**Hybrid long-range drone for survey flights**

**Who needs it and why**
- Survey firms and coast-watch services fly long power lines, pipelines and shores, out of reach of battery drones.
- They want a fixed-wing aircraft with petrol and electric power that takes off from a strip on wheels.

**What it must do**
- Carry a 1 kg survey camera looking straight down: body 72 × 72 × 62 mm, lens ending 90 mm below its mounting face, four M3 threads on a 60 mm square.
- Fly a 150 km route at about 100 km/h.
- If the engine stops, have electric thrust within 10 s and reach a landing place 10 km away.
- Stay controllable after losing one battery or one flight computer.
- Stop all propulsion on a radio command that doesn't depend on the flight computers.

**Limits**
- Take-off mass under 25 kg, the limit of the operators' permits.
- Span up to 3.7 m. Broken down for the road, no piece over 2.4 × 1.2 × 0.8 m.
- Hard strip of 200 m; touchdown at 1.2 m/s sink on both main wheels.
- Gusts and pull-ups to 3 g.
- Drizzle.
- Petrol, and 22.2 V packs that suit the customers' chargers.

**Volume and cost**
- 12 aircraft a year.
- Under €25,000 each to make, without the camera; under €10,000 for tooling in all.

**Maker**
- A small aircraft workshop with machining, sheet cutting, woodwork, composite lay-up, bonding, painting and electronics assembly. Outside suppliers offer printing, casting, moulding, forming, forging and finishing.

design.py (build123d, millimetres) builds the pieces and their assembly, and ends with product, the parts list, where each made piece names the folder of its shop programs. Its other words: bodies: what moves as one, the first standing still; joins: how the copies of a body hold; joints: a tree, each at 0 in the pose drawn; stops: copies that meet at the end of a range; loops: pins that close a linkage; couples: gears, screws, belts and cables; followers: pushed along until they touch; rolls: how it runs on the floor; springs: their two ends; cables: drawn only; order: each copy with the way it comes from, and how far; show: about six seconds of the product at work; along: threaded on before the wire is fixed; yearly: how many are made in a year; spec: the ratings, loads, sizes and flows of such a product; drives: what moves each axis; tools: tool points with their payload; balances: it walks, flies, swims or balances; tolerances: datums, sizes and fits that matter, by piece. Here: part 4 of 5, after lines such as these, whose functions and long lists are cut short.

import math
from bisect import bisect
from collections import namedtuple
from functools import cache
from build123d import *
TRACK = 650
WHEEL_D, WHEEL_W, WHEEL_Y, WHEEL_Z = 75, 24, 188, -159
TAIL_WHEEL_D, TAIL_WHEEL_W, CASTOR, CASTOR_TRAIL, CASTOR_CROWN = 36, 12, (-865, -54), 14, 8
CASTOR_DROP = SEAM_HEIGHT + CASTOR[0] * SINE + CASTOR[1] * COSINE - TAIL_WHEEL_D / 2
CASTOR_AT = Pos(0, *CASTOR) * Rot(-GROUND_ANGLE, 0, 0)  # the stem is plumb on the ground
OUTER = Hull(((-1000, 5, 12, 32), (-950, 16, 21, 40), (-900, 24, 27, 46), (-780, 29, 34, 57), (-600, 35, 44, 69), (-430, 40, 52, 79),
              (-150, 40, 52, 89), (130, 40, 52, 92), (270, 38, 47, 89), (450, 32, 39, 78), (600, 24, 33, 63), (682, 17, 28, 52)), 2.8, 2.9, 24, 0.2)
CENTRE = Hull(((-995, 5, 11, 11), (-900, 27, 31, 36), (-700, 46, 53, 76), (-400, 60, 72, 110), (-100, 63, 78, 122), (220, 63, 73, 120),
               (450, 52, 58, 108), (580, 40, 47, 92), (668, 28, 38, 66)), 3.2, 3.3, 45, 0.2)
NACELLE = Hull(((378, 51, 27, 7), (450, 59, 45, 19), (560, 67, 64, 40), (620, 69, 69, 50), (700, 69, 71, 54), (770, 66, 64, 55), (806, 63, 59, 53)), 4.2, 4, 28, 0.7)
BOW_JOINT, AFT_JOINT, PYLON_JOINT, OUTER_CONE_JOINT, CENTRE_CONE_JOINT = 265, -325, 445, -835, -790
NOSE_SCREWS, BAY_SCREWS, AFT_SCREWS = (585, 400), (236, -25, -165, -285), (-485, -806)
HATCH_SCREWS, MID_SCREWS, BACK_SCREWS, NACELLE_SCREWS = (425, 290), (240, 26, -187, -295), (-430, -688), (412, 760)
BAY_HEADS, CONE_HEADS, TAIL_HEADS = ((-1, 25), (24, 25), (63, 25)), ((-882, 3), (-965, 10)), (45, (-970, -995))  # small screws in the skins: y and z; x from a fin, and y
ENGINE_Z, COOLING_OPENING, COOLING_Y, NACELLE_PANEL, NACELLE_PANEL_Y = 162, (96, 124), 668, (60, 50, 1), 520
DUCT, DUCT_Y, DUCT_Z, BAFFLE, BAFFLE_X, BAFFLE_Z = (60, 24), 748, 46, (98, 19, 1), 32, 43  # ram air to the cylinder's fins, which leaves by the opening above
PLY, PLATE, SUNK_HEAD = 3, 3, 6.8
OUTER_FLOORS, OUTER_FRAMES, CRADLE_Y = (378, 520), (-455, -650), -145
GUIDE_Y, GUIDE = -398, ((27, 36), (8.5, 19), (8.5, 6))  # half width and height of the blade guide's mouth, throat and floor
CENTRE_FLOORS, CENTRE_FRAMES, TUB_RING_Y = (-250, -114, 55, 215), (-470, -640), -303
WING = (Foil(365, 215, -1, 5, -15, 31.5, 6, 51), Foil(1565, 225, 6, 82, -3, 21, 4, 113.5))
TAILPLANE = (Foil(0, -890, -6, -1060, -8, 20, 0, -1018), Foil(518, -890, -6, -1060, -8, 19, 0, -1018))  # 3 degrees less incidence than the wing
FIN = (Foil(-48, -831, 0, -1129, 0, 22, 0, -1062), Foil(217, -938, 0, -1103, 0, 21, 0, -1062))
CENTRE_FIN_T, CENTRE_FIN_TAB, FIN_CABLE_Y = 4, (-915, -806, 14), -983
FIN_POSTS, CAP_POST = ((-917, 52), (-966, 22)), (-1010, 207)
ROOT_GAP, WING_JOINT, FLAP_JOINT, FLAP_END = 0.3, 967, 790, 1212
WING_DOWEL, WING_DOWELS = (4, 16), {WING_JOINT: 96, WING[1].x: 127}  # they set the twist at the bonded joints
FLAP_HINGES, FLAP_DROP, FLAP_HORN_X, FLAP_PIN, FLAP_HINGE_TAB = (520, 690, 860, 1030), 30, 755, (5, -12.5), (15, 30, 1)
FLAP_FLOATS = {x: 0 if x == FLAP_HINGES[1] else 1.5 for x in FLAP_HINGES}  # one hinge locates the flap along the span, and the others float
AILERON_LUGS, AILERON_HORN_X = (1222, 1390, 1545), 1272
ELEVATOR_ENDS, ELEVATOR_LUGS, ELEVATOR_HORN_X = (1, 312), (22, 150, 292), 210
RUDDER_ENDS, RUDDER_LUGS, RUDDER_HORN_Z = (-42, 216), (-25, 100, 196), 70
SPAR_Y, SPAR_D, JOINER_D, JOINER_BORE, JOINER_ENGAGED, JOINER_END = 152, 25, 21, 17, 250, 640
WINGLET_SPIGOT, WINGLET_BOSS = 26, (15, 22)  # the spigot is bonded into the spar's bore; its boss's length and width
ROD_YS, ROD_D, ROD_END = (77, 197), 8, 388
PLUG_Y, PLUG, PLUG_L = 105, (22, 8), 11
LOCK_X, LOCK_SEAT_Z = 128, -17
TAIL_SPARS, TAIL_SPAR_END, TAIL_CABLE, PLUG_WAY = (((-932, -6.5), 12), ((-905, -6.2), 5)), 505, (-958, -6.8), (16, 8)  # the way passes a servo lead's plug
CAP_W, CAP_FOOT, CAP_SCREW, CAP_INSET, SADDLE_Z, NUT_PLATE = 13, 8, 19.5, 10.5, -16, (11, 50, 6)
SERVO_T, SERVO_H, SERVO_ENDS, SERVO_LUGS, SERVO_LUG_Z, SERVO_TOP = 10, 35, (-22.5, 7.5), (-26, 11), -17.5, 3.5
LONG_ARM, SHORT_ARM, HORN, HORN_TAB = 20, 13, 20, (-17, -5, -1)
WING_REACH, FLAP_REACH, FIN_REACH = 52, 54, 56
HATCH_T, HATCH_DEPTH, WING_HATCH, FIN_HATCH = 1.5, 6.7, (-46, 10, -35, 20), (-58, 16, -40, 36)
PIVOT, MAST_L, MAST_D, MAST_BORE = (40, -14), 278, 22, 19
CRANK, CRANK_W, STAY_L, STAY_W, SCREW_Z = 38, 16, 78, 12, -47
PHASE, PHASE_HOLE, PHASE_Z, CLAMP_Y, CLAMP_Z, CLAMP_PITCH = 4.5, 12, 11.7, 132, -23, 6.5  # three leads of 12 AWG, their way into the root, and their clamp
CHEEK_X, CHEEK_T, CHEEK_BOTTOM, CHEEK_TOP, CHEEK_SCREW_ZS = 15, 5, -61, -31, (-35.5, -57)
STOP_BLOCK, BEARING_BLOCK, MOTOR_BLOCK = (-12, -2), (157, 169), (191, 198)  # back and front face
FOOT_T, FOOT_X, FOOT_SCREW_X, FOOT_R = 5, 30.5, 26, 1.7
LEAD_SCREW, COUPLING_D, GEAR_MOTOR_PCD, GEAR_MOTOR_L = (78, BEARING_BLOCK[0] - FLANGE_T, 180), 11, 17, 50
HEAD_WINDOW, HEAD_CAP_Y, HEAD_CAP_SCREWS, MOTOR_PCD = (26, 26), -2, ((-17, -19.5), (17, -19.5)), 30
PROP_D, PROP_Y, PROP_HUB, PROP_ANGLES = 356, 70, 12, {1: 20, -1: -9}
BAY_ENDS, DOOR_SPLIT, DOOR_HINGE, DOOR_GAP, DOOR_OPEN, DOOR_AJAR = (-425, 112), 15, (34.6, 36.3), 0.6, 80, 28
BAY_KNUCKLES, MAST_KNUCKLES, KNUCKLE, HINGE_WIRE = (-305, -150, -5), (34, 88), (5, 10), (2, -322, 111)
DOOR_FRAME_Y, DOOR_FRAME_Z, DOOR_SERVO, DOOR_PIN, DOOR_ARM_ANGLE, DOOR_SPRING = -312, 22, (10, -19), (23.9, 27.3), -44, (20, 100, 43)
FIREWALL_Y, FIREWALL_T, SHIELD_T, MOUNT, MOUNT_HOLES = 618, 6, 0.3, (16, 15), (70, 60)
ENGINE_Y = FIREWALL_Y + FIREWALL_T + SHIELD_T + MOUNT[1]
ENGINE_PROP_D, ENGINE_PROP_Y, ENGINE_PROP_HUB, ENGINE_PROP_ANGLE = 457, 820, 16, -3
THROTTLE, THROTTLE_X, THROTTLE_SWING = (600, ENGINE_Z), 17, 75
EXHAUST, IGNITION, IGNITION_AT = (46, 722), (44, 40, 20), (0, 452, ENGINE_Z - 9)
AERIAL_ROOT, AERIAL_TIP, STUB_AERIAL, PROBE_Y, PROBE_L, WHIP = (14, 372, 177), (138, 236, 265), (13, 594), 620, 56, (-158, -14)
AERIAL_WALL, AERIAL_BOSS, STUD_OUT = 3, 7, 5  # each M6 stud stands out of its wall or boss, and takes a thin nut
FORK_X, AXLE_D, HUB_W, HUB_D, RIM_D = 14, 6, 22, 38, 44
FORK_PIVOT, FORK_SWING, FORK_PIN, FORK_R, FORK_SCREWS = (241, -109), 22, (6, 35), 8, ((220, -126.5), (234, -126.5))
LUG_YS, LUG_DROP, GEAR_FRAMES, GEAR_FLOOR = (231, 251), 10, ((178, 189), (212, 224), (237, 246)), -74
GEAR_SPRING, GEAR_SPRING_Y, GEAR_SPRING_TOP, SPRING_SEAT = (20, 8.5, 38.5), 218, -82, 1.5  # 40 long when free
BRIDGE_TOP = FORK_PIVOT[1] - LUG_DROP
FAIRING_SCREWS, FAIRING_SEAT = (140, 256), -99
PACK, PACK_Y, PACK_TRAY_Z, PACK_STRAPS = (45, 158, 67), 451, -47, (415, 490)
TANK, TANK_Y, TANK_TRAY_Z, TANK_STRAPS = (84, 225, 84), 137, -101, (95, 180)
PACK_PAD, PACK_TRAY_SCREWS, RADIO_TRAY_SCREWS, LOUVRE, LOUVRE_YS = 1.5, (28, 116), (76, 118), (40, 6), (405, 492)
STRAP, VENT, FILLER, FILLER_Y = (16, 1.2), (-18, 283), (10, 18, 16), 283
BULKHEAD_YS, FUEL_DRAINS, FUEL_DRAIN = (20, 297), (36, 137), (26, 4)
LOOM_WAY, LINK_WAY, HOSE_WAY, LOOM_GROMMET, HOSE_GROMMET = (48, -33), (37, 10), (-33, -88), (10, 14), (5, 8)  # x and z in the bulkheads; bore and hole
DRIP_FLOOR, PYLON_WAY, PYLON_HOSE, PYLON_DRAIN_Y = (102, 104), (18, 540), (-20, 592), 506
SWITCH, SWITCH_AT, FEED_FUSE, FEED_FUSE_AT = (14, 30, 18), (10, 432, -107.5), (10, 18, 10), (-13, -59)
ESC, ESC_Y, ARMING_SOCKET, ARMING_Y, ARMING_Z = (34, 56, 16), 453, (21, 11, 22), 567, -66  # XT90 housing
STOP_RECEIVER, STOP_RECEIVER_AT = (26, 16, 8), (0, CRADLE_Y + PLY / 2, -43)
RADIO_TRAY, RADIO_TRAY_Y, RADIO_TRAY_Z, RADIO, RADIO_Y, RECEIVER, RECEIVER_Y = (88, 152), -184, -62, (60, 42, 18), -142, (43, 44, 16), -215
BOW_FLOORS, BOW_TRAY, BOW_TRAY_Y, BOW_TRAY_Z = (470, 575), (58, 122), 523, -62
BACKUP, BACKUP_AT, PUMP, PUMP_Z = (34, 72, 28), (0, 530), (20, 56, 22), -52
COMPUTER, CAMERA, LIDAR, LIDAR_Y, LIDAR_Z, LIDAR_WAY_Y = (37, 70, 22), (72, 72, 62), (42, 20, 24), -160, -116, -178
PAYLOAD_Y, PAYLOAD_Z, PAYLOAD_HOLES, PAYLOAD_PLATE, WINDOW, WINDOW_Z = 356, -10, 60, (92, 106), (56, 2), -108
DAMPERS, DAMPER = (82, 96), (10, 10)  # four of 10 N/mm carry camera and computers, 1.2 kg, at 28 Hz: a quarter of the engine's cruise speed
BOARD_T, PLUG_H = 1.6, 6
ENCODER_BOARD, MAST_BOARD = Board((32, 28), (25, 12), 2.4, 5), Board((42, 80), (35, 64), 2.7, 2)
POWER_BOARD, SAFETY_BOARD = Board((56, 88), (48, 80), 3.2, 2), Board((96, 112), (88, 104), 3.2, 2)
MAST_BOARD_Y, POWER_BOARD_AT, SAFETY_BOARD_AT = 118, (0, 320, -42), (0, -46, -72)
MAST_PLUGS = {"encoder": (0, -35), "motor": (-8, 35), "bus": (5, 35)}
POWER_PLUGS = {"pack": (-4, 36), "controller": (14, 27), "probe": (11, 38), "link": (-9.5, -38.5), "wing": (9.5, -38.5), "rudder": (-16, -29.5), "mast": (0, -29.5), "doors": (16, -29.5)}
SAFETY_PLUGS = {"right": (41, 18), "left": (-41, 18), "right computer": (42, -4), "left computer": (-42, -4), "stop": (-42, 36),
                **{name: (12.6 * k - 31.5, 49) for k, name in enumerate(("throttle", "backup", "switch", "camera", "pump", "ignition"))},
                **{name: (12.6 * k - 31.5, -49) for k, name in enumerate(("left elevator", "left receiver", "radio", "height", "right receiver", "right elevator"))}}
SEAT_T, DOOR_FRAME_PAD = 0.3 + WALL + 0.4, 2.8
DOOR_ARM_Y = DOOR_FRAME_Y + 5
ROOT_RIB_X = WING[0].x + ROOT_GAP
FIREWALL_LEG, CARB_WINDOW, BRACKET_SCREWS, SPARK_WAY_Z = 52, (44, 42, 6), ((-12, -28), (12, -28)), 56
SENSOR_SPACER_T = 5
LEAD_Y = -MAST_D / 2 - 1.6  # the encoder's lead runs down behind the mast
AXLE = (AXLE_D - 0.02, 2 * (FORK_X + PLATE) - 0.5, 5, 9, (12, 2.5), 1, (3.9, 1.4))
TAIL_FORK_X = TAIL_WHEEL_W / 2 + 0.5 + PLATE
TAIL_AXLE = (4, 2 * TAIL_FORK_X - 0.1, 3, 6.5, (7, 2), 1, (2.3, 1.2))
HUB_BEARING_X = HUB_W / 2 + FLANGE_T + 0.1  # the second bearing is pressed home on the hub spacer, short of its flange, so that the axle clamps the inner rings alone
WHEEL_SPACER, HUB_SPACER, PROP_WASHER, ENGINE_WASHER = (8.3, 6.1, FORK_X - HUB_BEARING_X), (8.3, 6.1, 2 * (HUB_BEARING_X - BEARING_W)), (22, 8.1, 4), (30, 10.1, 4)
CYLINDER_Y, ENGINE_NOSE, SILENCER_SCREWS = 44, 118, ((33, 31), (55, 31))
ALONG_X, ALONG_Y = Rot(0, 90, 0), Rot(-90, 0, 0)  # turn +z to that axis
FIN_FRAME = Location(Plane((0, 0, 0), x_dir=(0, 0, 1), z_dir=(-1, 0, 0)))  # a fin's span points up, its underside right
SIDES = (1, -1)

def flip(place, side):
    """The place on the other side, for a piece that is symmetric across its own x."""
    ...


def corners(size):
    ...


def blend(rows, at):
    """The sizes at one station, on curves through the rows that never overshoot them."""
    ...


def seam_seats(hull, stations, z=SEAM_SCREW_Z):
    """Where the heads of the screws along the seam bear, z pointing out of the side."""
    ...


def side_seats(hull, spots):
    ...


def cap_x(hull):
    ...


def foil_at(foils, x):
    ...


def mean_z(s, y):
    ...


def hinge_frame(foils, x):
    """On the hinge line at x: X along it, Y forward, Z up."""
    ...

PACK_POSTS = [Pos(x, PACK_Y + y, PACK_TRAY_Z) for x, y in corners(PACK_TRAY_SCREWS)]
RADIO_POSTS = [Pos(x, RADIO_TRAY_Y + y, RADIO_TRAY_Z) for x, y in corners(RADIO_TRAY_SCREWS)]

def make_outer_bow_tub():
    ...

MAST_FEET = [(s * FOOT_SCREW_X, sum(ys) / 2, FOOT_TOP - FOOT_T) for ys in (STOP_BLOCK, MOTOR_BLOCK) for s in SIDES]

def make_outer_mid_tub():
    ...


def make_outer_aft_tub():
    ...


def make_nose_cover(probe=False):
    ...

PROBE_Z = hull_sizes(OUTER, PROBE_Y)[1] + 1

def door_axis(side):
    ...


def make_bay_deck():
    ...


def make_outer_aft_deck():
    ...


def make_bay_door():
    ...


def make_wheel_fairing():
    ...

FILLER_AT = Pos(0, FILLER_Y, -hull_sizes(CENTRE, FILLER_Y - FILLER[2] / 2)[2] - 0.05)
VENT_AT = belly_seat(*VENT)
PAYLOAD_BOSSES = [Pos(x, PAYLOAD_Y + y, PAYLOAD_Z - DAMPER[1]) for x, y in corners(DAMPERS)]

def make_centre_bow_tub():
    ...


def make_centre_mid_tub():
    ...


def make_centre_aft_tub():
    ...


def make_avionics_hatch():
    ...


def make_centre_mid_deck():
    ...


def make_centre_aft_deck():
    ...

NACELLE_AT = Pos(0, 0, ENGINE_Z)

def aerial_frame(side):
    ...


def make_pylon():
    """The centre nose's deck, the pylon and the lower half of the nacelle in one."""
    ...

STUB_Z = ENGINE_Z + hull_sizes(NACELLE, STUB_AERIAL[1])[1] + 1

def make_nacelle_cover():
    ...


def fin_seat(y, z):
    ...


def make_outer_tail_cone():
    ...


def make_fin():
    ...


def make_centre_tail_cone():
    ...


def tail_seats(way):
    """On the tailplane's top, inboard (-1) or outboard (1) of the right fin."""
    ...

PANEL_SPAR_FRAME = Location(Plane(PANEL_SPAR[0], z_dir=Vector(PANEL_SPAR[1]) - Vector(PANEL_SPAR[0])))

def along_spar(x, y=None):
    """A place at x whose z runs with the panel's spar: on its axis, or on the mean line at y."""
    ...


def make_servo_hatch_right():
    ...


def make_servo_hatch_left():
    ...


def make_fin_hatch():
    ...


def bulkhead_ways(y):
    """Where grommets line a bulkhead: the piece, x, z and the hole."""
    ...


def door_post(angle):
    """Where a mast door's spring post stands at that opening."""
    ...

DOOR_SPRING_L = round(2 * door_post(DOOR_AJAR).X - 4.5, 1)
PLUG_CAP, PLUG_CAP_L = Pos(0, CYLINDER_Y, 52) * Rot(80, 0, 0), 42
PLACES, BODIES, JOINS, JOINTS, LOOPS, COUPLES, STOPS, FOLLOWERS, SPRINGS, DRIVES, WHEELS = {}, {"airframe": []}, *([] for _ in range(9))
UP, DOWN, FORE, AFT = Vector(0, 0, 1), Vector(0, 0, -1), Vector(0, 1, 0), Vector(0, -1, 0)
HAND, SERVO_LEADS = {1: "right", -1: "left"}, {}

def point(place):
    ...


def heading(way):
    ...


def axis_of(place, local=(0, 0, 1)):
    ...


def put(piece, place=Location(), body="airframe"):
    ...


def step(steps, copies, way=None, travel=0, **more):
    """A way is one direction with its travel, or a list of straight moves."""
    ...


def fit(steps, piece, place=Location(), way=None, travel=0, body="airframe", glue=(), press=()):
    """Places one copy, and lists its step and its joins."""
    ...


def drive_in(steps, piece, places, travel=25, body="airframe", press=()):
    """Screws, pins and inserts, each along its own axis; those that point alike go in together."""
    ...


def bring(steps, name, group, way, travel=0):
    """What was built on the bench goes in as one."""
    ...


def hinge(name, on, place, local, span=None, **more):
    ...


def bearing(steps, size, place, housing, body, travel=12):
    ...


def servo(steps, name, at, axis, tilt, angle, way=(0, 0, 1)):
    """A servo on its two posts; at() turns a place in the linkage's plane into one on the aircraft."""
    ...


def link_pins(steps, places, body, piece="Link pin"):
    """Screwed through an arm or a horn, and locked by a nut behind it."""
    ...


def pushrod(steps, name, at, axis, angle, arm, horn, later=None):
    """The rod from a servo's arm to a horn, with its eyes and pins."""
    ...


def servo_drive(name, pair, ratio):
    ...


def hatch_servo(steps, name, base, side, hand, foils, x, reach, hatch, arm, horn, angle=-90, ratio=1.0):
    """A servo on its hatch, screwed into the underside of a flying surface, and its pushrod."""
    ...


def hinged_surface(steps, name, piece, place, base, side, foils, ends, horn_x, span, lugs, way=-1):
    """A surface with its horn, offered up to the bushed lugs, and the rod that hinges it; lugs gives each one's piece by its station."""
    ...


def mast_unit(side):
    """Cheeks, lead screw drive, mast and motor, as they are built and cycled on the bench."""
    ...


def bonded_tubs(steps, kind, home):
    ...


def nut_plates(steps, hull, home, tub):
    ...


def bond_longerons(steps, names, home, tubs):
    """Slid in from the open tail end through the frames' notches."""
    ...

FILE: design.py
def cover_inserts(steps, hull, home, screws, tub):
    drive_in(steps, "Insert M3", [home * seat * Pos(0, 0, -SEAT_T) for seat in seam_seats(hull, screws)], 15, press=[tub])


def stud_mount(steps, piece, foot, wall):
    """An aerial or probe goes through its wall, and is nutted from inside."""
    name, = drive_in(steps, piece, [foot], 20)
    drive_in(steps, "Thin nut M6", [foot * Rot(180, 0, 0) * Pos(0, 0, wall)], STUD_OUT + 1)
    return name


def strap_down(steps, piece, places, held):
    for place in places:
        band = put(piece, place)
        step(steps, [band], in_place="tied")
        JOINS.extend([band, other, "tie"] for other in held)


def post_board(steps, piece, board, place):
    fit(steps, piece, place, UP, 120)
    drive_in(steps, "Seam screw", [place * Pos(x, y, BOARD_T) for x, y in corners(board.holes)], 100)


def main_wheel(steps, side, tub):
    home, name, wheel = Pos(side * TRACK / 2), f"{HAND[side]} wheel", []
    axle = home * Pos(0, WHEEL_Y, WHEEL_Z) * ALONG_X
    fork, bench, legs = f"{HAND[side]} fork", [], []
    bridge = fit(bench, "Fork bridge", home, body=fork)
    for s in SIDES:
        legs.append(fit(bench, "Fork leg", home * Pos(s * (FORK_X + PLATE / 2)), (s, 0, 0), 20, fork))
        drive_in(bench, "Button screw M4x10", [home * Pos(s * (FORK_X + PLATE), y, z) * Rot(0, s * 90, 0) for y, z in FORK_SCREWS], 15, fork)
    seat, pivot = home * Pos(0, GEAR_SPRING_Y, BRIDGE_TOP - SPRING_SEAT), home * Pos(0, *FORK_PIVOT) * ALONG_X
    spring = fit(steps, "Gear spring", seat, DOWN, 30)
    bring(steps, fork, bench, DOWN, 40)
    fit(steps, "Fork pin", pivot * Pos(0, 0, -FORK_PIN[1] / 2), (1, 0, 0), 45, fork, press=legs)
    hinge(fork, "airframe", pivot, (0, 0, -1), [0, FORK_SWING])
    STOPS.extend({"joint": fork, "at": angle, "between": [bridge, tub]} for angle in (0, FORK_SWING))
    SPRINGS.append({"copy": spring, "from": [fork, point(seat)], "to": ["airframe", point(seat * Pos(0, 0, GEAR_SPRING[2]))]})
    fit(steps, "Wheel fairing", home, DOWN, 110)
    drive_in(steps, "Seam screw", [home * Pos(0, y, FAIRING_SEAT - 3) * Rot(180, 0, 0) for y in FAIRING_SCREWS], 40)
    hub = fit(wheel, "Wheel hub", axle, body=name)
    tyre = fit(wheel, "Tyre", axle, (1, 0, 0), 40, name, glue=[hub])
    bearing(wheel, "Small bearing", axle * Pos(0, 0, -HUB_BEARING_X), (hub, name), fork)
    fit(wheel, "Hub spacer", axle * Pos(0, 0, -HUB_SPACER[2] / 2), (1, 0, 0), 30, fork)
    bearing(wheel, "Small bearing", axle * Rot(180, 0, 0) * Pos(0, 0, -HUB_BEARING_X), (hub, name), fork)
    for turn in (0, 180):
        spacer = axle * Rot(turn, 0, 0) * Pos(0, 0, HUB_BEARING_X)
        fit(wheel, "Wheel spacer", spacer, axis_of(spacer), 10, fork)
    bring(steps, name, wheel, DOWN, 80)
    outside = flip(Pos(TRACK / 2, WHEEL_Y, WHEEL_Z) * ALONG_X, side)
    drive_in(steps, "Axle", [outside * Pos(0, 0, FORK_X + PLATE - AXLE[1])], 55, fork)
    drive_in(steps, "Washer M5", [outside * Rot(180, 0, 0) * Pos(0, 0, FORK_X + PLATE)], 15, fork)
    drive_in(steps, "Lock nut M5", [outside * Rot(180, 0, 0) * Pos(0, 0, FORK_X + PLATE + 1)], 15, fork)
    hinge(name, fork, axle, (0, 0, 1))
    WHEELS.append([name, tyre])


def outer_fuselage(side):
    home, steps = Pos(side * TRACK / 2), []
    mid, bow, aft = bonded_tubs(steps, "Outer", home)
    nut_plates(steps, OUTER, home, mid)
    drive_in(steps, "Insert M4", [home * Pos(*at) for at in MAST_FEET], 90, press=[mid])
    drive_in(steps, "Insert M3", [home * at for at in PACK_POSTS], 70, press=[bow])
    cover_inserts(steps, OUTER, home, NOSE_SCREWS, bow)
    for end, y in zip(("rear", "front"), OUTER_FLOORS):
        fit(steps, f"Pack floor {end}", home * Pos(0, y), UP, 110, glue=[bow])
    for end, y in zip(("front", "rear"), OUTER_FRAMES):
        fit(steps, f"Outer frame {end}", home * Pos(0, y), UP, 110, glue=[aft])
    frame = fit(steps, "Cradle frame", home * Pos(0, CRADLE_Y), UP, 110, glue=[mid])
    cradle = fit(steps, "Cradle", home * Pos(0, CRADLE_Y - PLY / 2), UP, 70, glue=[frame])
    fit(steps, "Blade guide", home * Pos(0, GUIDE_Y), UP, 120, glue=[aft])
    bond_longerons(steps, ("Outer longeron right", "Outer longeron left", "Keel longeron"), home, (mid, aft))
    if side < 0:
        fit(steps, "Stop receiver", home * Pos(*STOP_RECEIVER_AT) * ALONG_Y, UP, 80, glue=[frame])
    fit(steps, "Arming socket", home * Pos(0, ARMING_Y, ARMING_Z), DOWN, 40, glue=[bow])
    fit(steps, "Wing socket", flip(Pos(WING[0].x, PLUG_Y), side) if side > 0 else Pos(-WING[0].x, PLUG_Y) * Rot(0, 180, 0), UP, 30, glue=[mid])
    post_board(steps, "Power board", POWER_BOARD, home * Pos(*POWER_BOARD_AT))
    shelf, level = [], home * Pos(0, 0, PACK_TRAY_Z)
    plate = fit(shelf, "Pack tray", level * Pos(0, PACK_Y))
    controller = fit(shelf, "Motor controller", level * Pos(0, ESC_Y) * Rot(0, 180, 0), DOWN, 20, glue=[plate])
    fit(shelf, "Feed fuse", home * Pos(FEED_FUSE_AT[0], ESC_Y - ESC[1] / 2, FEED_FUSE_AT[1]) * Rot(90, 0, 0), DOWN, 25, glue=[controller])
    bring(steps, f"{HAND[side]} pack tray", shelf, UP, 100)
    drive_in(steps, "Sunk screw", [home * at * Pos(0, 0, PLY) for at in PACK_POSTS], 70)
    padded = []
    pack = fit(padded, "Flight pack", level * Pos(0, PACK_Y, PLY + PACK_PAD))
    fit(padded, "Pack pad", level * Pos(0, PACK_Y, PLY), DOWN, 10, glue=[pack])
    bring(steps, f"{HAND[side]} pack", padded, UP, 80)
    strap_down(steps, "Pack strap", [level * Pos(0, y, PLY) for y in PACK_STRAPS], [pack, plate])
    main_wheel(steps, side, mid)
    unit, mast = mast_unit(side)
    bring(steps, f"{HAND[side]} mast unit", unit, UP, 110)
    drive_in(steps, "Cap screw M4x10", [home * Pos(x, y, z + FOOT_T) for x, y, z in MAST_FEET], 90)
    STOPS.append({"joint": f"{HAND[side]} mast", "at": 90, "between": [mast, cradle]})
    return steps, mid, aft


def centre_fuselage():
    steps = []
    mid, bow, aft = bonded_tubs(steps, "Centre", Pos())
    nut_plates(steps, CENTRE, Pos(), mid)
    fit(steps, "Vent grommet", VENT_AT, axis_of(VENT_AT), 15)
    fit(steps, "Filler", FILLER_AT, DOWN, 25, glue=[bow])
    for piece, side in (("Ignition switch", 1), ("Backup switch", -1)):
        fit(steps, piece, flip(Pos(*SWITCH_AT), side), DOWN, 30, glue=[bow])
    drive_in(steps, "Insert M3", PAYLOAD_BOSSES, 50, press=[bow])
    cover_inserts(steps, CENTRE, Pos(), HATCH_SCREWS, bow)
    for end, y in zip(("front", "rear"), CENTRE_FRAMES):
        fit(steps, f"Centre frame {end}", Pos(0, y), UP, 140, glue=[aft])
    names = ("Radio floor rear", "Radio floor front", "Tank cradle rear", "Tank cradle front", "Bow floor rear", "Bow floor front")
    floors = [fit(steps, name, Pos(0, y), UP, 140, glue=[mid if y < BOW_JOINT else bow]) for name, y in zip(names, CENTRE_FLOORS + BOW_FLOORS)]
    walls = [fit(steps, f"Bulkhead {end}", Pos(0, y), UP, 150, glue=[tub]) for end, y, tub in zip(("rear", "front"), BULKHEAD_YS, (mid, bow))]
    for y in BULKHEAD_YS:
        for piece, x, z, _ in bulkhead_ways(y):
            fit(steps, piece, Pos(x, y - PLY / 2, z) * Rot(90, 0, 0), AFT, 8)
    bond_longerons(steps, [f"{kind} longeron {hand}" for kind in ("Centre", "Bilge") for hand in HAND.values()], Pos(), (mid, aft))
    JOINS.extend([f"Centre longeron {hand}-1", bow, "glue"] for hand in HAND.values())
    fit(steps, "Height sensor", Pos(0, LIDAR_Y, LIDAR_Z), UP, 140, glue=[mid])
    post_board(steps, "Safety monitor", SAFETY_BOARD, Pos(*SAFETY_BOARD_AT))
    plate = fit(steps, "Radio tray", Pos(0, RADIO_TRAY_Y, RADIO_TRAY_Z), UP, 90)
    drive_in(steps, "Seam screw", [at * Pos(0, 0, PLY) for at in RADIO_POSTS], 80)
    fit(steps, "Radio", Pos(0, RADIO_Y, RADIO_TRAY_Z + PLY), UP, 90, glue=[plate])
    for s in SIDES:
        fit(steps, "Satellite receiver", Pos(s * 22, RECEIVER_Y, RADIO_TRAY_Z + PLY), UP, 90, glue=[plate])
    plate = fit(steps, "Tank tray", Pos(0, TANK_Y, TANK_TRAY_Z), UP, 130, glue=floors[2:4])
    tank = fit(steps, "Fuel tank", Pos(0, TANK_Y, TANK_TRAY_Z + PLY), UP, 130)
    strap_down(steps, "Tank strap", [Pos(0, y, TANK_TRAY_Z + PLY) for y in TANK_STRAPS], [tank, plate])
    plate = fit(steps, "Bow tray", Pos(0, BOW_TRAY_Y, BOW_TRAY_Z), UP, 90, glue=floors[4:])
    fit(steps, "Backup pack", Pos(*BACKUP_AT, BOW_TRAY_Z + PLY), UP, 90, glue=[plate])
    fit(steps, "Fuel pump", Pos(0, BULKHEAD_YS[1] - PLY / 2, PUMP_Z) * Rot(90, 0, 0) * Rot(0, 0, 90), UP, 150, glue=walls[1:])
    fit(steps, "Camera window", Pos(0, PAYLOAD_Y, WINDOW_Z), UP, 130, glue=[bow])
    drive_in(steps, "Damper", PAYLOAD_BOSSES, 50)
    payload, seat = [], Pos(0, PAYLOAD_Y, PAYLOAD_Z)
    below = fit(payload, "Payload plate", seat)
    fit(payload, "Camera", seat, DOWN, 20)
    drive_in(payload, "Cap screw M3x8", [seat * Pos(x, y, PLATE) for x, y in corners((PAYLOAD_HOLES, PAYLOAD_HOLES))])
    for k in range(2):  # stacked, clear of every screw
        below = fit(payload, "Flight computer", seat * Pos(0, 0, PLATE + k * COMPUTER[2]), UP, 30, glue=[below])
    bring(steps, "payload", payload, UP, 130)
    drive_in(steps, "Cap screw M3x6", [seat * Pos(x, y, PLATE) for x, y in corners(DAMPERS)], 50)
    return steps, mid, bow, aft


def tail(aft_tubs):
    steps = []
    centre = fit(steps, "Centre tail cone")
    spars = [fit(steps, name, Pos(0, *at) * ALONG_X, (1, 0, 0), 560, glue=[centre]) for name, (at, _) in zip(("Tail spar", "Tail rod"), TAIL_SPARS)]
    fit(steps, "Centre fin", Pos(), UP, 40, glue=[centre])
    drive_in(steps, "Small screw", side_seats(CENTRE, CONE_HEADS), 12)
    JOINS.append([centre, aft_tubs[0], "glue"])
    for side in SIDES:
        hand, home, out = HAND[side], Pos(side * TRACK / 2), (side, 0, 0)
        panel, end = [], []
        inner = fit(panel, f"Inner tailplane {hand}")
        hinged_surface(panel, f"{hand} elevator", f"Elevator {hand}", Pos(), Pos(), side, TAILPLANE, ELEVATOR_ENDS, ELEVATOR_HORN_X, [-30, 20], dict.fromkeys(ELEVATOR_LUGS, inner))
        hatch_servo(panel, f"{hand} elevator", Pos(), side, 1, TAILPLANE, ELEVATOR_HORN_X, WING_REACH, WING_HATCH, LONG_ARM, (0, -HORN))
        bring(steps, f"{hand} tailplane", panel, out, 520)
        cone = fit(end, "Outer tail cone", home)
        fin = fit(end, "Fin", home, UP, 50)
        fit(end, "Fin cap", home, UP, 30)
        drive_in(end, "Fin screw", [home * fin_seat(*at) for at in (*FIN_POSTS, CAP_POST)])
        hinged_surface(end, f"{hand} rudder", "Rudder", home, home * FIN_FRAME, 1, FIN, RUDDER_ENDS, RUDDER_HORN_Z, [-25, 25], dict(zip(RUDDER_LUGS, (cone, fin, fin))))
        hatch_servo(end, f"{hand} rudder", home * FIN_FRAME, 1, -1, FIN, RUDDER_HORN_Z, FIN_REACH, FIN_HATCH, LONG_ARM, (0, -HORN))
        stem, castor, name = home * CASTOR_AT * Rot(180, 0, 0), f"{hand} castor", f"{hand} tail wheel"
        axle = home * CASTOR_AT * Pos(0, -CASTOR_TRAIL, -CASTOR_DROP) * ALONG_X
        drive_in(end, "Insert M5", [stem], 15, press=[cone])
        fit(end, "Castor fork", home * CASTOR_AT, DOWN, 20, castor)
        drive_in(end, "Castor pin", [stem], 50)
        hinge(castor, "airframe", stem, (0, 0, -1), holds_by="load")
        WHEELS.append([name, fit(end, "Tail wheel", axle, DOWN, 40, name)])
        drive_in(end, "Tail axle", [axle * Pos(0, 0, TAIL_FORK_X - TAIL_AXLE[1])], 35, castor)
        drive_in(end, "Washer M3", [axle * Rot(180, 0, 0) * Pos(0, 0, TAIL_FORK_X)], 15, castor)
        drive_in(end, "Lock nut M3", [axle * Rot(180, 0, 0) * Pos(0, 0, TAIL_FORK_X + 0.5)], 15, castor)
        hinge(name, castor, axle, (0, 0, 1))
        bring(steps, f"{hand} fin", end, out, 230)
        fit(steps, f"Outer tailplane {hand}", Pos(), out, 200, glue=spars)
        drive_in(steps, "Small screw", [flip(seat, side) for way in SIDES for seat in tail_seats(way)], 12)
        JOINS.extend([piece, spar, "glue"] for piece in (inner, cone) for spar in spars)
        JOINS.append([cone, aft_tubs[side], "glue"])
    return steps


def wing_panel(side):
    hand, steps, out = HAND[side], [], Vector(side, 0, 0)
    spar_place = flip(PANEL_SPAR_FRAME, side)
    along = axis_of(spar_place)
    spar = fit(steps, "Panel spar", spar_place)
    inner = fit(steps, f"Inner wing {hand}", Pos(), -along, 620, glue=[spar])
    set_dowel = lambda x, host: fit(steps, "Wing dowel", flip(along_spar(x, WING_DOWELS[x]) * Pos(0, 0, -WING_DOWEL[1] / 2), side), along, 15, glue=[host])
    set_dowel(WING_JOINT, inner)
    outer = fit(steps, f"Outer wing {hand}", Pos(), along, 630, glue=[spar, inner])
    set_dowel(WING[1].x, outer)
    root = fit(steps, "Root rib", Pos(side * (ROOT_RIB_X + PLY / 2)), -out, 20, glue=[inner])
    joiner = fit(steps, "Wing joiner", flip(Pos(0, SPAR_Y) * ALONG_X, side) * Rot(0, 0, 0 if side > 0 else 180), -out, 290, glue=[inner, root])
    fit(steps, "Lock plug", Pos(side * LOCK_X, SPAR_Y) * ALONG_X, -out, 40, glue=[joiner])
    fit(steps, "Wing plug", Pos(side * (WING[0].x + 0.05), PLUG_Y) * Rot(0, 90 - side * 90, 0), -out, 25, glue=[root])
    hinged_surface(steps, f"{hand} aileron", f"Aileron {hand}", Pos(), Pos(), side, WING, (FLAP_END + 1, WING[1].x - 1), AILERON_HORN_X, [-20, 15], dict.fromkeys(AILERON_LUGS, outer))
    fit(steps, f"Winglet {hand}", Pos(), along, WINGLET_SPIGOT + 15, glue=[spar, outer])
    hatch_servo(steps, f"{hand} aileron", Pos(), side, 1, WING, AILERON_HORN_X, WING_REACH, WING_HATCH, LONG_ARM, (0, -HORN))
    name, flap = f"{hand} flap", []
    at = lambda x, local=Location(): flip(hinge_frame(WING, x) * local, side)
    span = axis_of(at(FLAP_JOINT), (side, 0, 0))
    rod = fit(flap, "Flap rod", at(FLAP_JOINT, ALONG_X), body=name)
    halves = [fit(flap, f"Inner flap {hand}", Pos(), -span, 420, name, glue=[rod])]
    halves.append(fit(flap, f"Outer flap {hand}", Pos(), span, 420, name, glue=[rod, halves[0]]))
    below = -axis_of(at(FLAP_JOINT))
    fit(flap, "Flap horn", at(FLAP_HORN_X), below, 20, name, glue=halves[:1])
    for x in FLAP_HINGES:
        fit(flap, "Flap arm", at(x), below, 20, name, glue=[halves[x > FLAP_JOINT]])
        fit(steps, "Flap bracket", at(x, Pos(PLATE + 0.1 + FLAP_FLOATS[x])), below, 25, glue=[(inner, outer)[x > WING_JOINT]])
    bring(steps, name, flap, -axis_of(at(FLAP_JOINT), (0, 1, 0)), 50)
    for x, play in FLAP_FLOATS.items():
        link_pins(steps, [at(x, Pos(PLATE / 2, 0, -FLAP_DROP) * ALONG_X)], name, "Hinge pin" if play else "Link pin")
    hinge(name, "airframe", at(FLAP_HORN_X, Pos(0, 0, -FLAP_DROP)), (1, 0, 0), [0, 35])
    hatch_servo(steps, name, Pos(), side, 1, WING, FLAP_HORN_X, FLAP_REACH, WING_HATCH, SHORT_ARM, FLAP_PIN, -65, 1.39)
    return steps


def power_plant():
    steps, wall, crank = [], Pos(0, FIREWALL_Y, ENGINE_Z), Pos(0, ENGINE_Y, ENGINE_Z)
    backward = Rot(90, 0, 0)
    firewall = fit(steps, "Firewall", wall)
    fit(steps, "Fire shield", wall * Pos(0, FIREWALL_T), FORE, 20, glue=[firewall])
    studs = [Pos(x, 0, z) for x, z in corners(MOUNT_HOLES)]
    drive_in(steps, "Engine mount", [wall * Pos(0, FIREWALL_T + SHIELD_T) * stud * ALONG_Y for stud in studs])
    drive_in(steps, "Large washer M5", [wall * stud * backward for stud in studs], 15)
    drive_in(steps, "Lock nut M5", [wall * Pos(0, -1.2) * stud * backward for stud in studs], 15)
    fit(steps, "Throttle bracket", wall, AFT, 30)
    drive_in(steps, "Cap screw M3x16", [wall * Pos(x, -4, z) * backward for x, z in BRACKET_SCREWS])
    drive_in(steps, "Lock nut M3", [wall * Pos(x, FIREWALL_T + SHIELD_T, z) * ALONG_Y for x, z in BRACKET_SCREWS], 15)
    at = lambda local: Pos(THROTTLE_X, *THROTTLE) * local
    shut = 90 + THROTTLE_SWING / 2
    engine = [put("Engine", crank), put("Crankshaft", crank * ALONG_Y, "engine propeller"), put("Throttle lever", at(Pos(-SERVO_TOP) * Rot(shut, 0, 0) * ALONG_X), "throttle")]
    step(steps, engine, FORE, 90)
    drive_in(steps, "Cap screw M5x10", [crank * Pos(0, 5) * stud * ALONG_Y for stud in studs])
    fit(steps, "Silencer", crank, (1, 0, 0), 30)
    drive_in(steps, "Cap screw M4x30", [crank * Pos(52, y, z) * ALONG_X for y, z in SILENCER_SCREWS], 45)
    pair = servo(steps, "throttle", at, (-WING_REACH, 0), 0, shut)
    pushrod(steps, "throttle", at, (-WING_REACH, 0), shut, LONG_ARM, (LONG_ARM * math.cos(math.radians(shut)), LONG_ARM * math.sin(math.radians(shut))))
    hinge("throttle", "airframe", at(Pos()), (-1, 0, 0), [0, THROTTLE_SWING])
    hinge("engine propeller", "airframe", crank * Pos(0, 80), (0, 1, 0))
    servo_drive("throttle", pair, 1)
    DRIVES.append({"joint": "engine propeller", "by": engine[:2], "rated": 2, "peak": 2.2, "speed": 51000})
    return steps, firewall

def bay_deck(steps, side, aft_deck):
    """The deck over a mast bay goes on over the mast's head; its four doors and their wires follow."""
    home, hand, bench, pair_of_doors, pins = Pos(side * TRACK / 2), HAND[side], [], [], []
    deck = fit(bench, "Bay deck", home)
    drive_in(bench, "Small screw", [home * seat for seat in side_seats(OUTER, BAY_HEADS)], 12)
    fit(bench, "Door frame", home, DOWN, 40)
    drive_in(bench, "Seam screw", [home * seat for seat in seam_seats(OUTER, (DOOR_FRAME_Y,), DOOR_FRAME_Z)], 15)
    plane, posts, leaves = Location(Plane((0, DOOR_ARM_Y, 0), x_dir=(0, 1, 0), z_dir=(1, 0, 0))), [], {}
    for s in SIDES:
        name, small = f"{hand} bay door {HAND[s]}", f"{hand} mast door {HAND[s]}"
        at = lambda local: home * flip(plane * local, s)
        axis, leaves[name] = home * door_axis(s), []
        door = fit(leaves[name], f"Bay door {HAND[s]}", home, body=name)
        drive_in(leaves[name], "Insert M3", [at(Pos(PLATE / 2, *DOOR_PIN[::-1]) * ALONG_X)], 10, name, press=[door])
        flap = fit(pair_of_doors, f"Mast door {HAND[s]}", axis * Rot(0, 0, s * DOOR_AJAR) * axis.inverse() * home, UP if s < 0 else None, 40, small)
        pair = servo(bench, name, at, DOOR_SERVO[::-1], 0, 90 - DOOR_ARM_ANGLE, (1, 0, 0))
        pushrod(bench, name, at, DOOR_SERVO[::-1], 90 - DOOR_ARM_ANGLE, SHORT_ARM, DOOR_PIN[::-1], pins)
        hinge(name, "airframe", axis * Pos(0, 0, BAY_KNUCKLES[1]), (0, 0, 1), sorted((0, s * DOOR_OPEN)))
        hinge(small, "airframe", axis * Pos(0, 0, sum(MAST_KNUCKLES) / 2), (0, 0, s), [-DOOR_AJAR, 0])
        STOPS.append({"joint": name, "at": 0, "between": [door, aft_deck]})
        FOLLOWERS.append({"joint": small, "between": [flap, f"Mast tube-{1 if side > 0 else 2}"], "toward": -1})
        STOPS.append({"joint": small, "at": -DOOR_AJAR, "between": [flap, deck]})
        servo_drive(name, pair, 1)
        posts.append([small, point(home * flip(Pos(door_post(DOOR_AJAR)), s))])
    spring = fit(pair_of_doors, "Door spring", home * Pos(door_post(DOOR_AJAR)) * Pos(-door_post(DOOR_AJAR).X - DOOR_SPRING_L / 2) * ALONG_X, DOWN, 30)
    SPRINGS.append({"copy": spring, "from": posts[0], "to": posts[1]})
    bring(steps, f"{hand} bay deck", bench, UP, 400)
    drive_in(steps, "Seam screw", [home * seat for seat in seam_seats(OUTER, BAY_SCREWS)], 15)
    for name, leaf in leaves.items():
        bring(steps, name, leaf, UP, 60)
    steps += pins
    bring(steps, f"{hand} mast doors", pair_of_doors, [UP * 60, FORE * 120])
    for s in SIDES:
        fit(steps, "Hinge wire", home * door_axis(s), AFT, 450, glue=[deck])


def screw_deck(steps, piece, hull, home, screws):
    deck = fit(steps, piece, home, UP, 100)
    drive_in(steps, "Seam screw", [home * seat for seat in seam_seats(hull, screws)], 15)
    return deck


def screw_cover(steps, hull, home, screws):
    drive_in(steps, "Cover screw", [home * seat for seat in seam_seats(hull, screws)], 15)


def aircraft():
    steps = []
    spar = fit(steps, "Centre spar", Pos(0, SPAR_Y) * ALONG_X)
    wings = [fit(steps, f"Centre wing {HAND[s]}", Pos(), (s, 0, 0), 320, glue=[spar]) for s in SIDES]
    for y in ROD_YS:
        fit(steps, "Incidence rod", Pos(0, y) * ALONG_X, (1, 0, 0), 700, glue=wings)
    centre, mid, bow, aft = centre_fuselage()
    groups, aft_tubs = {0: (centre, CENTRE, mid)}, {0: aft}
    for side in SIDES:
        group, mid, aft_tubs[side] = outer_fuselage(side)
        groups[side] = (group, OUTER, mid)
    for side, (group, hull, mid) in groups.items():
        home = Pos(side * TRACK / 2)
        bring(steps, f"{HAND.get(side, 'centre')} fuselage", group, [DOWN * 45, AFT * 150, DOWN * 300] if side else [DOWN * 300])
        for s in SIDES:
            fit(steps, "Spar cap", home * Pos(s * cap_x(hull), SPAR_Y), UP, 40)
        drive_in(steps, "Cap screw M5x30", [home * Pos(s * cap_x(hull), SPAR_Y + t * CAP_SCREW, CAP_FOOT) for s in SIDES for t in SIDES], 45)
    bring(steps, "tail", tail(aft_tubs), UP, 120)
    pylon = fit(steps, "Pylon", Pos(), UP, 60, glue=[bow])
    cover_inserts(steps, NACELLE, NACELLE_AT, NACELLE_SCREWS, pylon)
    fit(steps, "Tub foil", NACELLE_AT, [Vector(-20, 0, 0), UP * 70], glue=[pylon])
    for side in SIDES:
        stud_mount(steps, "Command aerial", aerial_frame(side), AERIAL_WALL)
    plant, firewall = power_plant()
    bring(steps, "power plant", plant, UP, 290)
    JOINS.append([firewall, pylon, "glue"])
    fit(steps, "Ignition module", Pos(*IGNITION_AT), UP, 50, glue=[pylon])
    lined = []
    cover = fit(lined, "Nacelle cover", NACELLE_AT)
    fit(lined, "Heat foil", NACELLE_AT, (-1, 0, -1), 60, glue=[cover])
    for side in SIDES:
        fit(lined, "Baffle", NACELLE_AT * Pos(side * BAFFLE_X), [AFT * 12, DOWN * 70], glue=[cover])
    stud_mount(lined, "Stub aerial", Pos(*STUB_AERIAL, STUB_Z), AERIAL_BOSS)
    bring(steps, "nacelle cover", lined, UP, 100)
    screw_cover(steps, NACELLE, NACELLE_AT, NACELLE_SCREWS)
    fit(steps, "Avionics hatch", Pos(), [UP * 72, Vector(140, 0, 0)])
    screw_cover(steps, CENTRE, Pos(), HATCH_SCREWS)
    for piece, screws in (("Centre mid deck", MID_SCREWS), ("Centre aft deck", BACK_SCREWS)):
        screw_deck(steps, piece, CENTRE, Pos(), screws)
    for side in SIDES:
        home, hand, nose = Pos(side * TRACK / 2), HAND[side], []
        if side > 0:
            foot = home * Pos(0, PROBE_Y, PROBE_Z)
            fit(nose, "Nose cover right", home)
            probe = stud_mount(nose, "Air probe", foot, AERIAL_BOSS)
            fit(nose, "Probe cap", foot * Pos(0, 0, PROBE_L - 6), UP, 20, press=[probe])
            bring(steps, "probe cover", nose, UP, 100)
        else:
            fit(steps, "Nose cover left", home, UP, 100)
        screw_cover(steps, OUTER, home, NOSE_SCREWS)
        bay_deck(steps, side, screw_deck(steps, "Outer aft deck", OUTER, home, AFT_SCREWS))
        bring(steps, f"{hand} wing panel", wing_panel(side), (side, 0, 0), 280)
        drive_in(steps, "Lock screw", [Pos(side * LOCK_X, SPAR_Y, LOCK_SEAT_Z) * Rot(180, 0, 0)], 35)
        shaft, name = home * Pos(0, PROP_Y, PIVOT[1] + MAST_L), f"{hand} propeller"
        fit(steps, f"Propeller {hand}", shaft * Rot(0, PROP_ANGLES[side], 0), FORE, 45, name)
        drive_in(steps, "Prop washer", [shaft * Pos(0, PROP_HUB / 2) * ALONG_Y], body=name)
        drive_in(steps, "Lock nut M8", [shaft * Pos(0, PROP_HUB / 2 + PROP_WASHER[2]) * ALONG_Y], body=name)
    shaft, name = Pos(0, ENGINE_PROP_Y, ENGINE_Z), "engine propeller"
    fit(steps, "Engine propeller", shaft * Rot(0, ENGINE_PROP_ANGLE, 0), FORE, 50, name)
    drive_in(steps, "Engine washer", [shaft * Pos(0, ENGINE_PROP_HUB / 2) * ALONG_Y], body=name)
    drive_in(steps, "Lock nut M10", [shaft * Pos(0, ENGINE_PROP_HUB / 2 + ENGINE_WASHER[2]) * ALONG_Y], body=name)
    return steps


ORDER = aircraft()


# 22.2 V, 50 A (80 A peak), 10 AWG: each flight pack, over the fused loop plug of its arming socket, to its speed controller; three phases of 12 AWG run inside the mast to the motor.
# 22.2 V, 7 A, 1 mm2: from each controller's input, over a 10 A fuse at the tap, to its power board, whose inlet diodes let nothing back. Every branch from there on has its own fuse.
# 22.2 V, 1 A: power board to mast driver (H-bridge limited to 1 A, for the gear motor). The pivot's encoder ends the stroke; two Hall switches confirm the end zones.
# 7.4 V wing rail, 5 A a side: aileron and flap (2.4 A each at stall, over the wing plug), and the door servos, which never run with the flap.
# 7.4 V tail rail, 5 A a side: rudder, air probe and, over the link cable, that side's elevator and flight computer.
# 7.4 V avionics rail, 5 A: the safety monitor makes it from either side's 22.2 V, or takes the 6.6 V backup pack over its fused switch, all through diodes.
#   It feeds camera, radio, receivers, height sensor, throttle, ignition and pump (3.6 A), and over a diode each the computer and elevator of a side that has failed.
#   A fused core in the right link cable takes it to the air probe's plug too, where a diode from each supply keeps it out of a dead tail rail.
# CAN, 500 kbit/s, in the same cables: a right and a left bus, each ended with 120 ohms at the monitor and at its power board. Both computers are on both.
# Each rotor's encoder goes to its controller, which parks the blades along the mast before it folds.
# Stop: the stop receiver's contact, on its own lead, lies in the supply of the monitor's two relay coils; the computers can drop either relay alone.
#   A 10 A relay, in series with the ignition switch, cuts ignition and fuel pump; the other cuts the enable line of both controllers and mast drivers.
# Fuel: filler valve to tank, tank to pump, and one unbroken hose from the pump up the pylon to the carburettor; the tank is vented. The bulkheads' grommets are filled with sealant.
CABLES = []
RED, BLACK, WHITE, HOSE = "#c02018 plastic", "black rubber", "white plastic", "#e0c030 plastic"
LEAD, LOOM, FEED, POWER, COAX = 2.4, 3, 4.4, 5, 1.8
KEEL_RUN = (GEAR_FRAMES[0][0] - 8, GEAR_FRAMES[-1][1] + 6, GEAR_FLOOR + 3.2)  # from, to and z of the leads over the main gear's frames
RISER_Y = POWER_BOARD_AT[1] - POWER_BOARD.size[1] / 2 - 3


def cable(d, finish, way, place=Location()):
    """Lays a cable along straight runs with round bends; a fourth entry names the body that carries a point."""
    bodies = [spot[3] if isinstance(spot, tuple) and len(spot) > 3 else "airframe" for spot in way]
    spots = [(place * Pos(*tuple(spot)[:3])).position for spot in way]
    runs = [b - a for a, b in zip(spots, spots[1:])]
    wanted = [0, *(3.5 * d * math.tan(math.radians(a.get_angle(b)) / 2) + 1 for a, b in zip(runs, runs[1:])), 0]
    room = [min(1, 0.98 * run.length / (a + b + 1e-6)) for run, a, b in zip(runs, wanted, wanted[1:])]
    through = [(bodies[0], spots[0], runs[0])]
    for k in range(1, len(runs)):
        back = wanted[k] * min(room[k - 1], room[k])
        through += [(bodies[k], spots[k] + run.normalized() * sign * back, run) for sign, run in ((-1, runs[k - 1]), (1, runs[k]))]
    through.append((bodies[-1], spots[-1], runs[-1]))
    CABLES.append({"d": d, "finish": finish, "through": [[body, point(Pos(spot)), heading(run)] for body, spot, run in through]})


def socket_way(board_at, plug, rise=12, shift=0.0):
    """Out of an upright plug on a board."""
    x, y, z = board_at[0] + plug[0] + shift, board_at[1] + plug[1], board_at[2] + BOARD_T + PLUG_H
    return [(x, y, z), (x, y, z + rise)]


def servo_way(name, place=Location()):
    return [(place.inverse() * at).position for at in SERVO_LEADS[name]]


def in_wing(side, x, y, foils=WING):
    return side * x, y, mean_z(foil_at(foils, x), y)


def over_gear(x):
    back, front, z = KEEL_RUN
    return [(x, back, z), (x, front, z)]


def up_to_board(x, plug, rise=16, shift=0.0):
    """From the keel, round the power board's rear edge, into a plug."""
    way = socket_way(POWER_BOARD_AT, POWER_PLUGS[plug], rise, shift)
    return [(x, RISER_Y, KEEL_RUN[2] + 3), (x, RISER_Y, way[1][2]), *way[::-1]]


def drive_cables(side):
    home, mast = Pos(side * TRACK / 2), f"{HAND[side]} mast"
    y, z = PIVOT
    top, pack, back, front = z + MAST_L, PACK_Y + PACK[1] / 2, ESC_Y - ESC[1] / 2, ESC_Y + ESC[1] / 2
    socket_top, plug_z = ARMING_Z + ARMING_SOCKET[2], CHEEK_BOTTOM - BOARD_T - 2.5
    cable(POWER, RED, [(5, pack, -15), (5, ARMING_Y, -15), (5, ARMING_Y, socket_top)], home)
    cable(POWER, RED, [(-5, ARMING_Y, socket_top), (-5, ARMING_Y, -28), (-5, 539, -28), (-5, 539, -57), (-5, front, -57)], home)
    cable(POWER, BLACK, [(12, pack, -25), (12, 546, -25), (6, 546, -57), (5, front, -57)], home)
    for k, (across_bush, up_bush, in_mast) in zip((-1, 0, 1), ((-2.3, -1.35, -4), (0, 2.65, 4.2), (2.3, -1.35, -4))):
        x, level = k * (PHASE + 0.1), z + PHASE_Z + up_bush
        loop = [(k * CLAMP_PITCH, 106, CLAMP_Z), (x, 106, 33), (x, 70, 33)]  # 137 long, of which the stowed mast needs 120
        cable(PHASE, BLACK, [(x, back, -57), (x, 266, -57), (x, 266, CLAMP_Z), (k * CLAMP_PITCH, 150, CLAMP_Z), *loop, (across_bush, 70, level, mast), (across_bush, y + 9, level, mast),
                             (across_bush, y + in_mast, level, mast), (across_bush, y + in_mast, z + 60, mast), (x, y + 5, top - 60, mast), (x, y + 5.2, top - 18.7, mast)], home)
    (x, fuse), (_, length, thick) = FEED_FUSE_AT, FEED_FUSE
    cable(FEED, RED, [(x, back + 22, PACK_TRAY_Z - ESC[2]), (x, back + 14, -73), (x, back - 3, -73), (x, back - thick / 2, fuse - length / 2)], home)
    cable(FEED, RED, [(x, back - thick, fuse - 5), (x, back - thick - 7, fuse - 5), (-4, 396, -68), (-4, 367, -68), (-12, 367, -52), (-12, 367, -16), *socket_way(POWER_BOARD_AT, POWER_PLUGS["pack"], 18)[::-1]], home)
    cable(LEAD, BLACK, [*socket_way(POWER_BOARD_AT, POWER_PLUGS["controller"], 12), (17, 367, -22), (12, 367, -52), (5, 367, -68), (5, 400, -66), (11, 410, -57), (11, back, -57)], home)
    plug = (0, HEAD_CAP_Y - BOARD_T - 2, top - ENCODER_BOARD.size[1] / 2, mast)
    bight = [(-24, y - 8, -26), (-24, 72, -26)]  # beside the pivot, it gives the encoder's lead the length that the stowed mast needs
    cable(LEAD, BLACK, [plug, (0, plug[1], top - 38, mast), (0, y + LEAD_Y, top - 50, mast), (0, y + LEAD_Y, z + 75, mast), (-15, y - 13, z + 52, mast), (-24, y, z + 22, mast),
                        *bight, (-13.6, 100, -26), (-13.6, 262, -26), (-10, 262, -62), (0, 360, -62.5), (0, 402, -63), (6, 412, -51), (6, back, -51)], home)
    edge = lambda name: (-MAST_PLUGS[name][0], MAST_BOARD_Y + math.copysign(MAST_BOARD.size[1] / 2, MAST_PLUGS[name][1]), plug_z)
    x = CHEEK_X + CHEEK_T + SENSOR_SPACER_T + BOARD_T + 2
    cable(LEAD, BLACK, [(x, y, z - ENCODER_BOARD.size[1] / 2), (x, y, -66), (0, 58, plug_z - 1), edge("encoder")], home)
    ahead = lambda name: (edge(name)[0], edge(name)[1] + 6, plug_z)
    cable(LEAD, RED, [edge("motor"), ahead("motor"), (5, 178, KEEL_RUN[2]), (5, 258, KEEL_RUN[2]), (5, 258, SCREW_Z), (5, MOTOR_BLOCK[1] + GEAR_MOTOR_L, SCREW_Z)], home)
    cable(LOOM, BLACK, [edge("bus"), ahead("bus"), (-5.2, 178, KEEL_RUN[2]), over_gear(-5.2)[1], *up_to_board(-14, "mast", 24)], home)


def wing_link(side, plug, rise):
    """From a plug on the power board, back under the spar, to the fuselage's wall on that side."""
    way = socket_way(POWER_BOARD_AT, POWER_PLUGS[plug], rise)
    return [*way, (side * 17.5, 250, -19.5), (side * 17.5, 128, -19.5), (side * 15, PLUG_Y, 0), (side * (blend(OUTER.rows, 130)[0] - PLUG_L), PLUG_Y, 0)]


def to_monitor(side, y, shift, plug):
    """Out of the centre wing, over the incidence rod and through the rear bulkhead."""
    x, z = side * (LINK_WAY[0] + shift), LINK_WAY[1]
    return [(x, y, 0), (x, 82, z), (x, 0, z), *socket_way(SAFETY_BOARD_AT, SAFETY_PLUGS[plug], 45)[::-1]]


def servo_cables(side):
    home, hand = Pos(side * TRACK / 2), HAND[side]
    for s in SIDES:
        start, out = servo_way(f"{hand} bay door {HAND[s]}", home)
        cable(LEAD, BLACK, [start, out, (s * 6, out.Y, -72), (s * 4, -290, -76), (s * 4, CRADLE_Y, -75), (s * 3, 60, -78), *over_gear(s * 2.4), *up_to_board(17 + 1.5 * s, "doors", shift=1.5 * s)], home)
    start, out = servo_way(f"{hand} rudder", home)
    cable(LEAD, BLACK, [start, out, (0, FIN_CABLE_Y, out.Z), (0, FIN_CABLE_Y, -22), (0, -900, -26), (0, -650, -46), (0, -455, -58), (0, -300, -79), (0, CRADLE_Y, -77), (0, 60, -80),
                        *over_gear(0), *up_to_board(-19, "rudder")], home)
    cable(FEED, BLACK, wing_link(side, "wing", 22), home)
    cable(FEED, BLACK, [*((side * TRACK / 2 + x, y, z) for x, y, z in wing_link(-side, "link", 30)), *to_monitor(side, PLUG_Y, 1.5, hand)])
    x = WING[0].x + PLUG_L + 0.05
    cable(LEAD, BLACK, [(side * x, PLUG_Y + 2, 0), in_wing(side, 420, 114), in_wing(side, 650, 118), *servo_way(f"{hand} flap")[::-1]])
    cable(LEAD, BLACK, [(side * x, PLUG_Y + 6, 0), in_wing(side, 420, 120), in_wing(side, 655, 124), in_wing(side, 690, 155), in_wing(side, 1130, 155), *servo_way(f"{hand} aileron")[::-1]])
    y, z = TAIL_CABLE
    cable(LEAD, BLACK, [*socket_way(SAFETY_BOARD_AT, SAFETY_PLUGS[f"{hand} elevator"], 28), (side * 36, -255, -34), (side * 4, -470, -45), (side * 2, -790, -28), (side * 2, -938, -19),
                        (side * 2, y, z), (side * 40, y, z), (side * 110, y - 12, z), *servo_way(f"{hand} elevator")[::-1]])


def in_bundle(k):
    """The place of one of six leads in a round bundle."""
    return Vector(3.1, 0).rotate(Axis.Z, 72 * k) if k else Vector()


def past_tank(side, k, to_bow=True):
    """Through both bulkheads beside the tank, and on beside the camera."""
    x, z, _ = Vector(LOOM_WAY) + in_bundle(k)
    start = (side * x, BULKHEAD_YS[0] - 15, z)
    return [start, (side * x, BULKHEAD_YS[1] + 20, z), (side * (x - 4), 420, z - 3)] if to_bow else [start, (side * x, 262, z)]


def up_pylon(side, k):
    x, y, _ = Vector(PYLON_WAY) + in_bundle(k)
    return [(side * x, 460, -14), (side * x, y, 20), (side * x, y, 132)]


def centre_cables():
    plug = lambda name, rise=22: socket_way(SAFETY_BOARD_AT, SAFETY_PLUGS[name], rise)
    level, computers = RADIO_TRAY_Z + PLY, PAYLOAD_Y + COMPUTER[1] / 2
    radio_front, ignition = RADIO_Y + RADIO[1] / 2, IGNITION_AT[1] + IGNITION[1] / 2
    for k, s in enumerate(SIDES):
        z = PAYLOAD_Z + PLATE + (k + 0.5) * COMPUTER[2]
        cable(LOOM, BLACK, [*plug(f"{HAND[s]} computer"), (s * 52, -20, -38), *past_tank(s, 0), (s * 10, 432, z), (s * 10, computers, z)])
        cable(LEAD, BLACK, [*plug(f"{HAND[s]} receiver", 28), (s * 20, -165, -37), (s * 22, -178, level + 8), (s * 22, RECEIVER_Y + RECEIVER[1] / 2, level + 8)])
        foot = aerial_frame(s)
        cable(COAX, BLACK, [(s * 26, radio_front, level + 10), (s * 26, -104, level + 10), (s * 47, -80, -30), *past_tank(s, 3), *up_pylon(s, 3), (s * 24, 515, 165), (s * 6, 478, 179),
                            (s * 2, 420, 177), *((foot * Pos(0, 0, -AERIAL_WALL - STUD_OUT - out)).position for out in (8, 0))])
    cable(LEAD, BLACK, [*plug("radio", 13), (SAFETY_PLUGS["radio"][0], radio_front, level + 7.6)])
    cable(LEAD, BLACK, [*plug("height", 28), (0, LIDAR_WAY_Y, -36), (0, LIDAR_WAY_Y - 2, -100), (0, LIDAR_Y - LIDAR[1] / 2, -100)])
    cable(LEAD, BLACK, [*plug("camera"), *past_tank(1, 4), (20, 424, -52), (20, PAYLOAD_Y + CAMERA[1] / 2, -52)])
    (x, y, _), switch_top = SWITCH_AT, SWITCH_AT[2] + SWITCH[2]
    cable(LOOM, RED, [*plug("backup"), *past_tank(-1, 1), (-x, y - 5, -55), (-x, y - 5, switch_top)])
    cable(LOOM, RED, [(-x, y + 8, switch_top), (-x, y + 8, -52), (BACKUP_AT[0], 475, -45), (BACKUP_AT[0], BACKUP_AT[1] - BACKUP[1] / 2, -45)])
    cable(LEAD, RED, [*plug("switch", 26), *past_tank(1, 1), (x, y + 4, -55), (x, y + 4, switch_top)])
    pump = BULKHEAD_YS[1] - PLY / 2 - PUMP[2] / 2
    cable(LEAD, RED, [*plug("pump"), *past_tank(1, 5, False), (20, pump, -28), (20, pump, PUMP_Z + PUMP[0] / 2)])
    cable(LEAD, BLACK, [*plug("throttle"), *past_tank(-1, 2), *up_pylon(-1, 2), (-34, 541, 148), *servo_way("throttle")[::-1]])
    cable(LEAD, RED, [*plug("ignition"), *past_tank(1, 2), *up_pylon(1, 2), (24, 525, 162), (14, 495, 162), (14, ignition, 162)])
    cable(COAX, BLACK, [(-22, radio_front, level + 10), (-22, -104, level + 10), (-46, -76, -34), *past_tank(-1, 4), *up_pylon(-1, 4), (-26, 572, 150), (-24, 578, 190),
                        (*STUB_AERIAL, 200), (*STUB_AERIAL, STUB_Z - AERIAL_BOSS - STUD_OUT)])
    cap, z = Pos(0, ENGINE_Y, ENGINE_Z) * PLUG_CAP, ENGINE_Z + SPARK_WAY_Z
    cable(5, BLACK, [(0, ignition, 165), (0, 495, 165), (0, 590, z), (0, 632, z), (cap * Pos(0, 0, PLUG_CAP_L)).position])
    cable(LEAD, BLACK, [(-14, ignition, 165), (-14, 495, 165), (-12, 520, 180), (-10, ENGINE_Y, 180)])
    tank, end, (x, z) = TANK_Y + TANK[1] / 2, PUMP[1] / 2, HOSE_WAY
    cable(5, HOSE, [(20, tank, -86), (20, 266, -86), (44, pump, -76), (44, pump, PUMP_Z), (end, pump, PUMP_Z)])
    cable(5, HOSE, [(-end, pump, PUMP_Z), (-44, pump, PUMP_Z), (x, 270, z), (x, 400, z), (-24, 445, -45), (-24, 556, -20), (*PYLON_HOSE, 40), (*PYLON_HOSE, 126), (-31, 592, 144),
                    (-31, 592, ENGINE_Z), (-12, 592, ENGINE_Z)])
    cable(5, HOSE, [(0, tank, -76), (0, FILLER_Y, -76), (FILLER_AT * Pos(0, 0, FILLER[1])).position])
    cable(5, HOSE, [(VENT[0], tank, -26), (VENT[0], 267, -26), (VENT[0], 267, -70), *((VENT_AT * Pos(0, 0, out)).position for out in (-22, 6))])  # the tank's vent ends under the belly
    probe = socket_way(POWER_BOARD_AT, POWER_PLUGS["probe"], 14)
    cable(LEAD, BLACK, [(0, PROBE_Y, PROBE_Z - AERIAL_BOSS - STUD_OUT), (0, PROBE_Y, 8), (0, 590, 12), (0, 540, 30), (probe[0][0], probe[0][1], 30), *probe[::-1]], Pos(TRACK / 2))
    x, y, z = STOP_RECEIVER_AT
    outer_way = [(5, y + STOP_RECEIVER[2], z), (5, y + 30, z), (33, -60, -34), (33, 90, -34), (26, PLUG_Y - 6, 0)]
    cable(LEAD, BLACK, [*((u - TRACK / 2, v, w) for u, v, w in outer_way), *to_monitor(-1, PLUG_Y - 6, -2.5, "stop")])
    cable(1.2, WHITE, [(STOP_RECEIVER[0] / 2, y + 4, z), (22, y + 4, z), (23, y + 2, -26), (26, *WHIP), (60, *WHIP), (88, -151, -32), (111, -140, -71)], Pos(-TRACK / 2))


for side in SIDES:
    drive_cables(side)
    servo_cables(side)
centre_cables()


def copies(piece, shape):
    return [place * shape for place in PLACES[piece]]


if __name__ == "__main__":
    assembly = Compound(children=[
        *copies("Outer bow tub", make_outer_bow_tub()),  # Outer bow tub
        *copies("Outer mid tub", make_outer_mid_tub()),  # Outer mid tub
        *copies("Outer aft tub", make_outer_aft_tub()),  # Outer aft tub
        *copies("Bay deck", make_bay_deck()),  # Bay deck
        *copies("Outer aft deck", make_outer_aft_deck()),  # Outer aft deck
        *copies("Wheel fairing", make_wheel_fairing()),  # Wheel fairing
        *copies("Centre bow tub", make_centre_bow_tub()),  # Centre bow tub
        *copies("Centre mid tub", make_centre_mid_tub()),  # Centre mid tub
        *copies("Centre aft tub", make_centre_aft_tub()),  # Centre aft tub
        *copies("Avionics hatch", make_avionics_hatch()),  # Avionics hatch
        *copies("Centre mid deck", make_centre_mid_deck()),  # Centre mid deck
        *copies("Centre aft deck", make_centre_aft_deck()),  # Centre aft deck
        *copies("Pylon", make_pylon()),  # Pylon
        *copies("Nacelle cover", make_nacelle_cover()),  # Nacelle cover
        *copies("Outer tail cone", make_outer_tail_cone()),  # Outer tail cone
        *copies("Centre tail cone", make_centre_tail_cone()),  # Centre tail cone
        *copies("Fin", make_fin()),  # Fin
        *copies("Fin hatch", make_fin_hatch()),  # Fin hatch
        *copies("Servo hatch right", make_servo_hatch_right()),  # Servo hatch right
        *copies("Servo hatch left", make_servo_hatch_left()),  # Servo hatch left
        *copies("Nose cover right", make_nose_cover(probe=True)),  # Nose cover right
        *copies("Nose cover left", make_nose_cover()),  # Nose cover left
        *copies("Bay door right", make_bay_door()),  # Bay door right
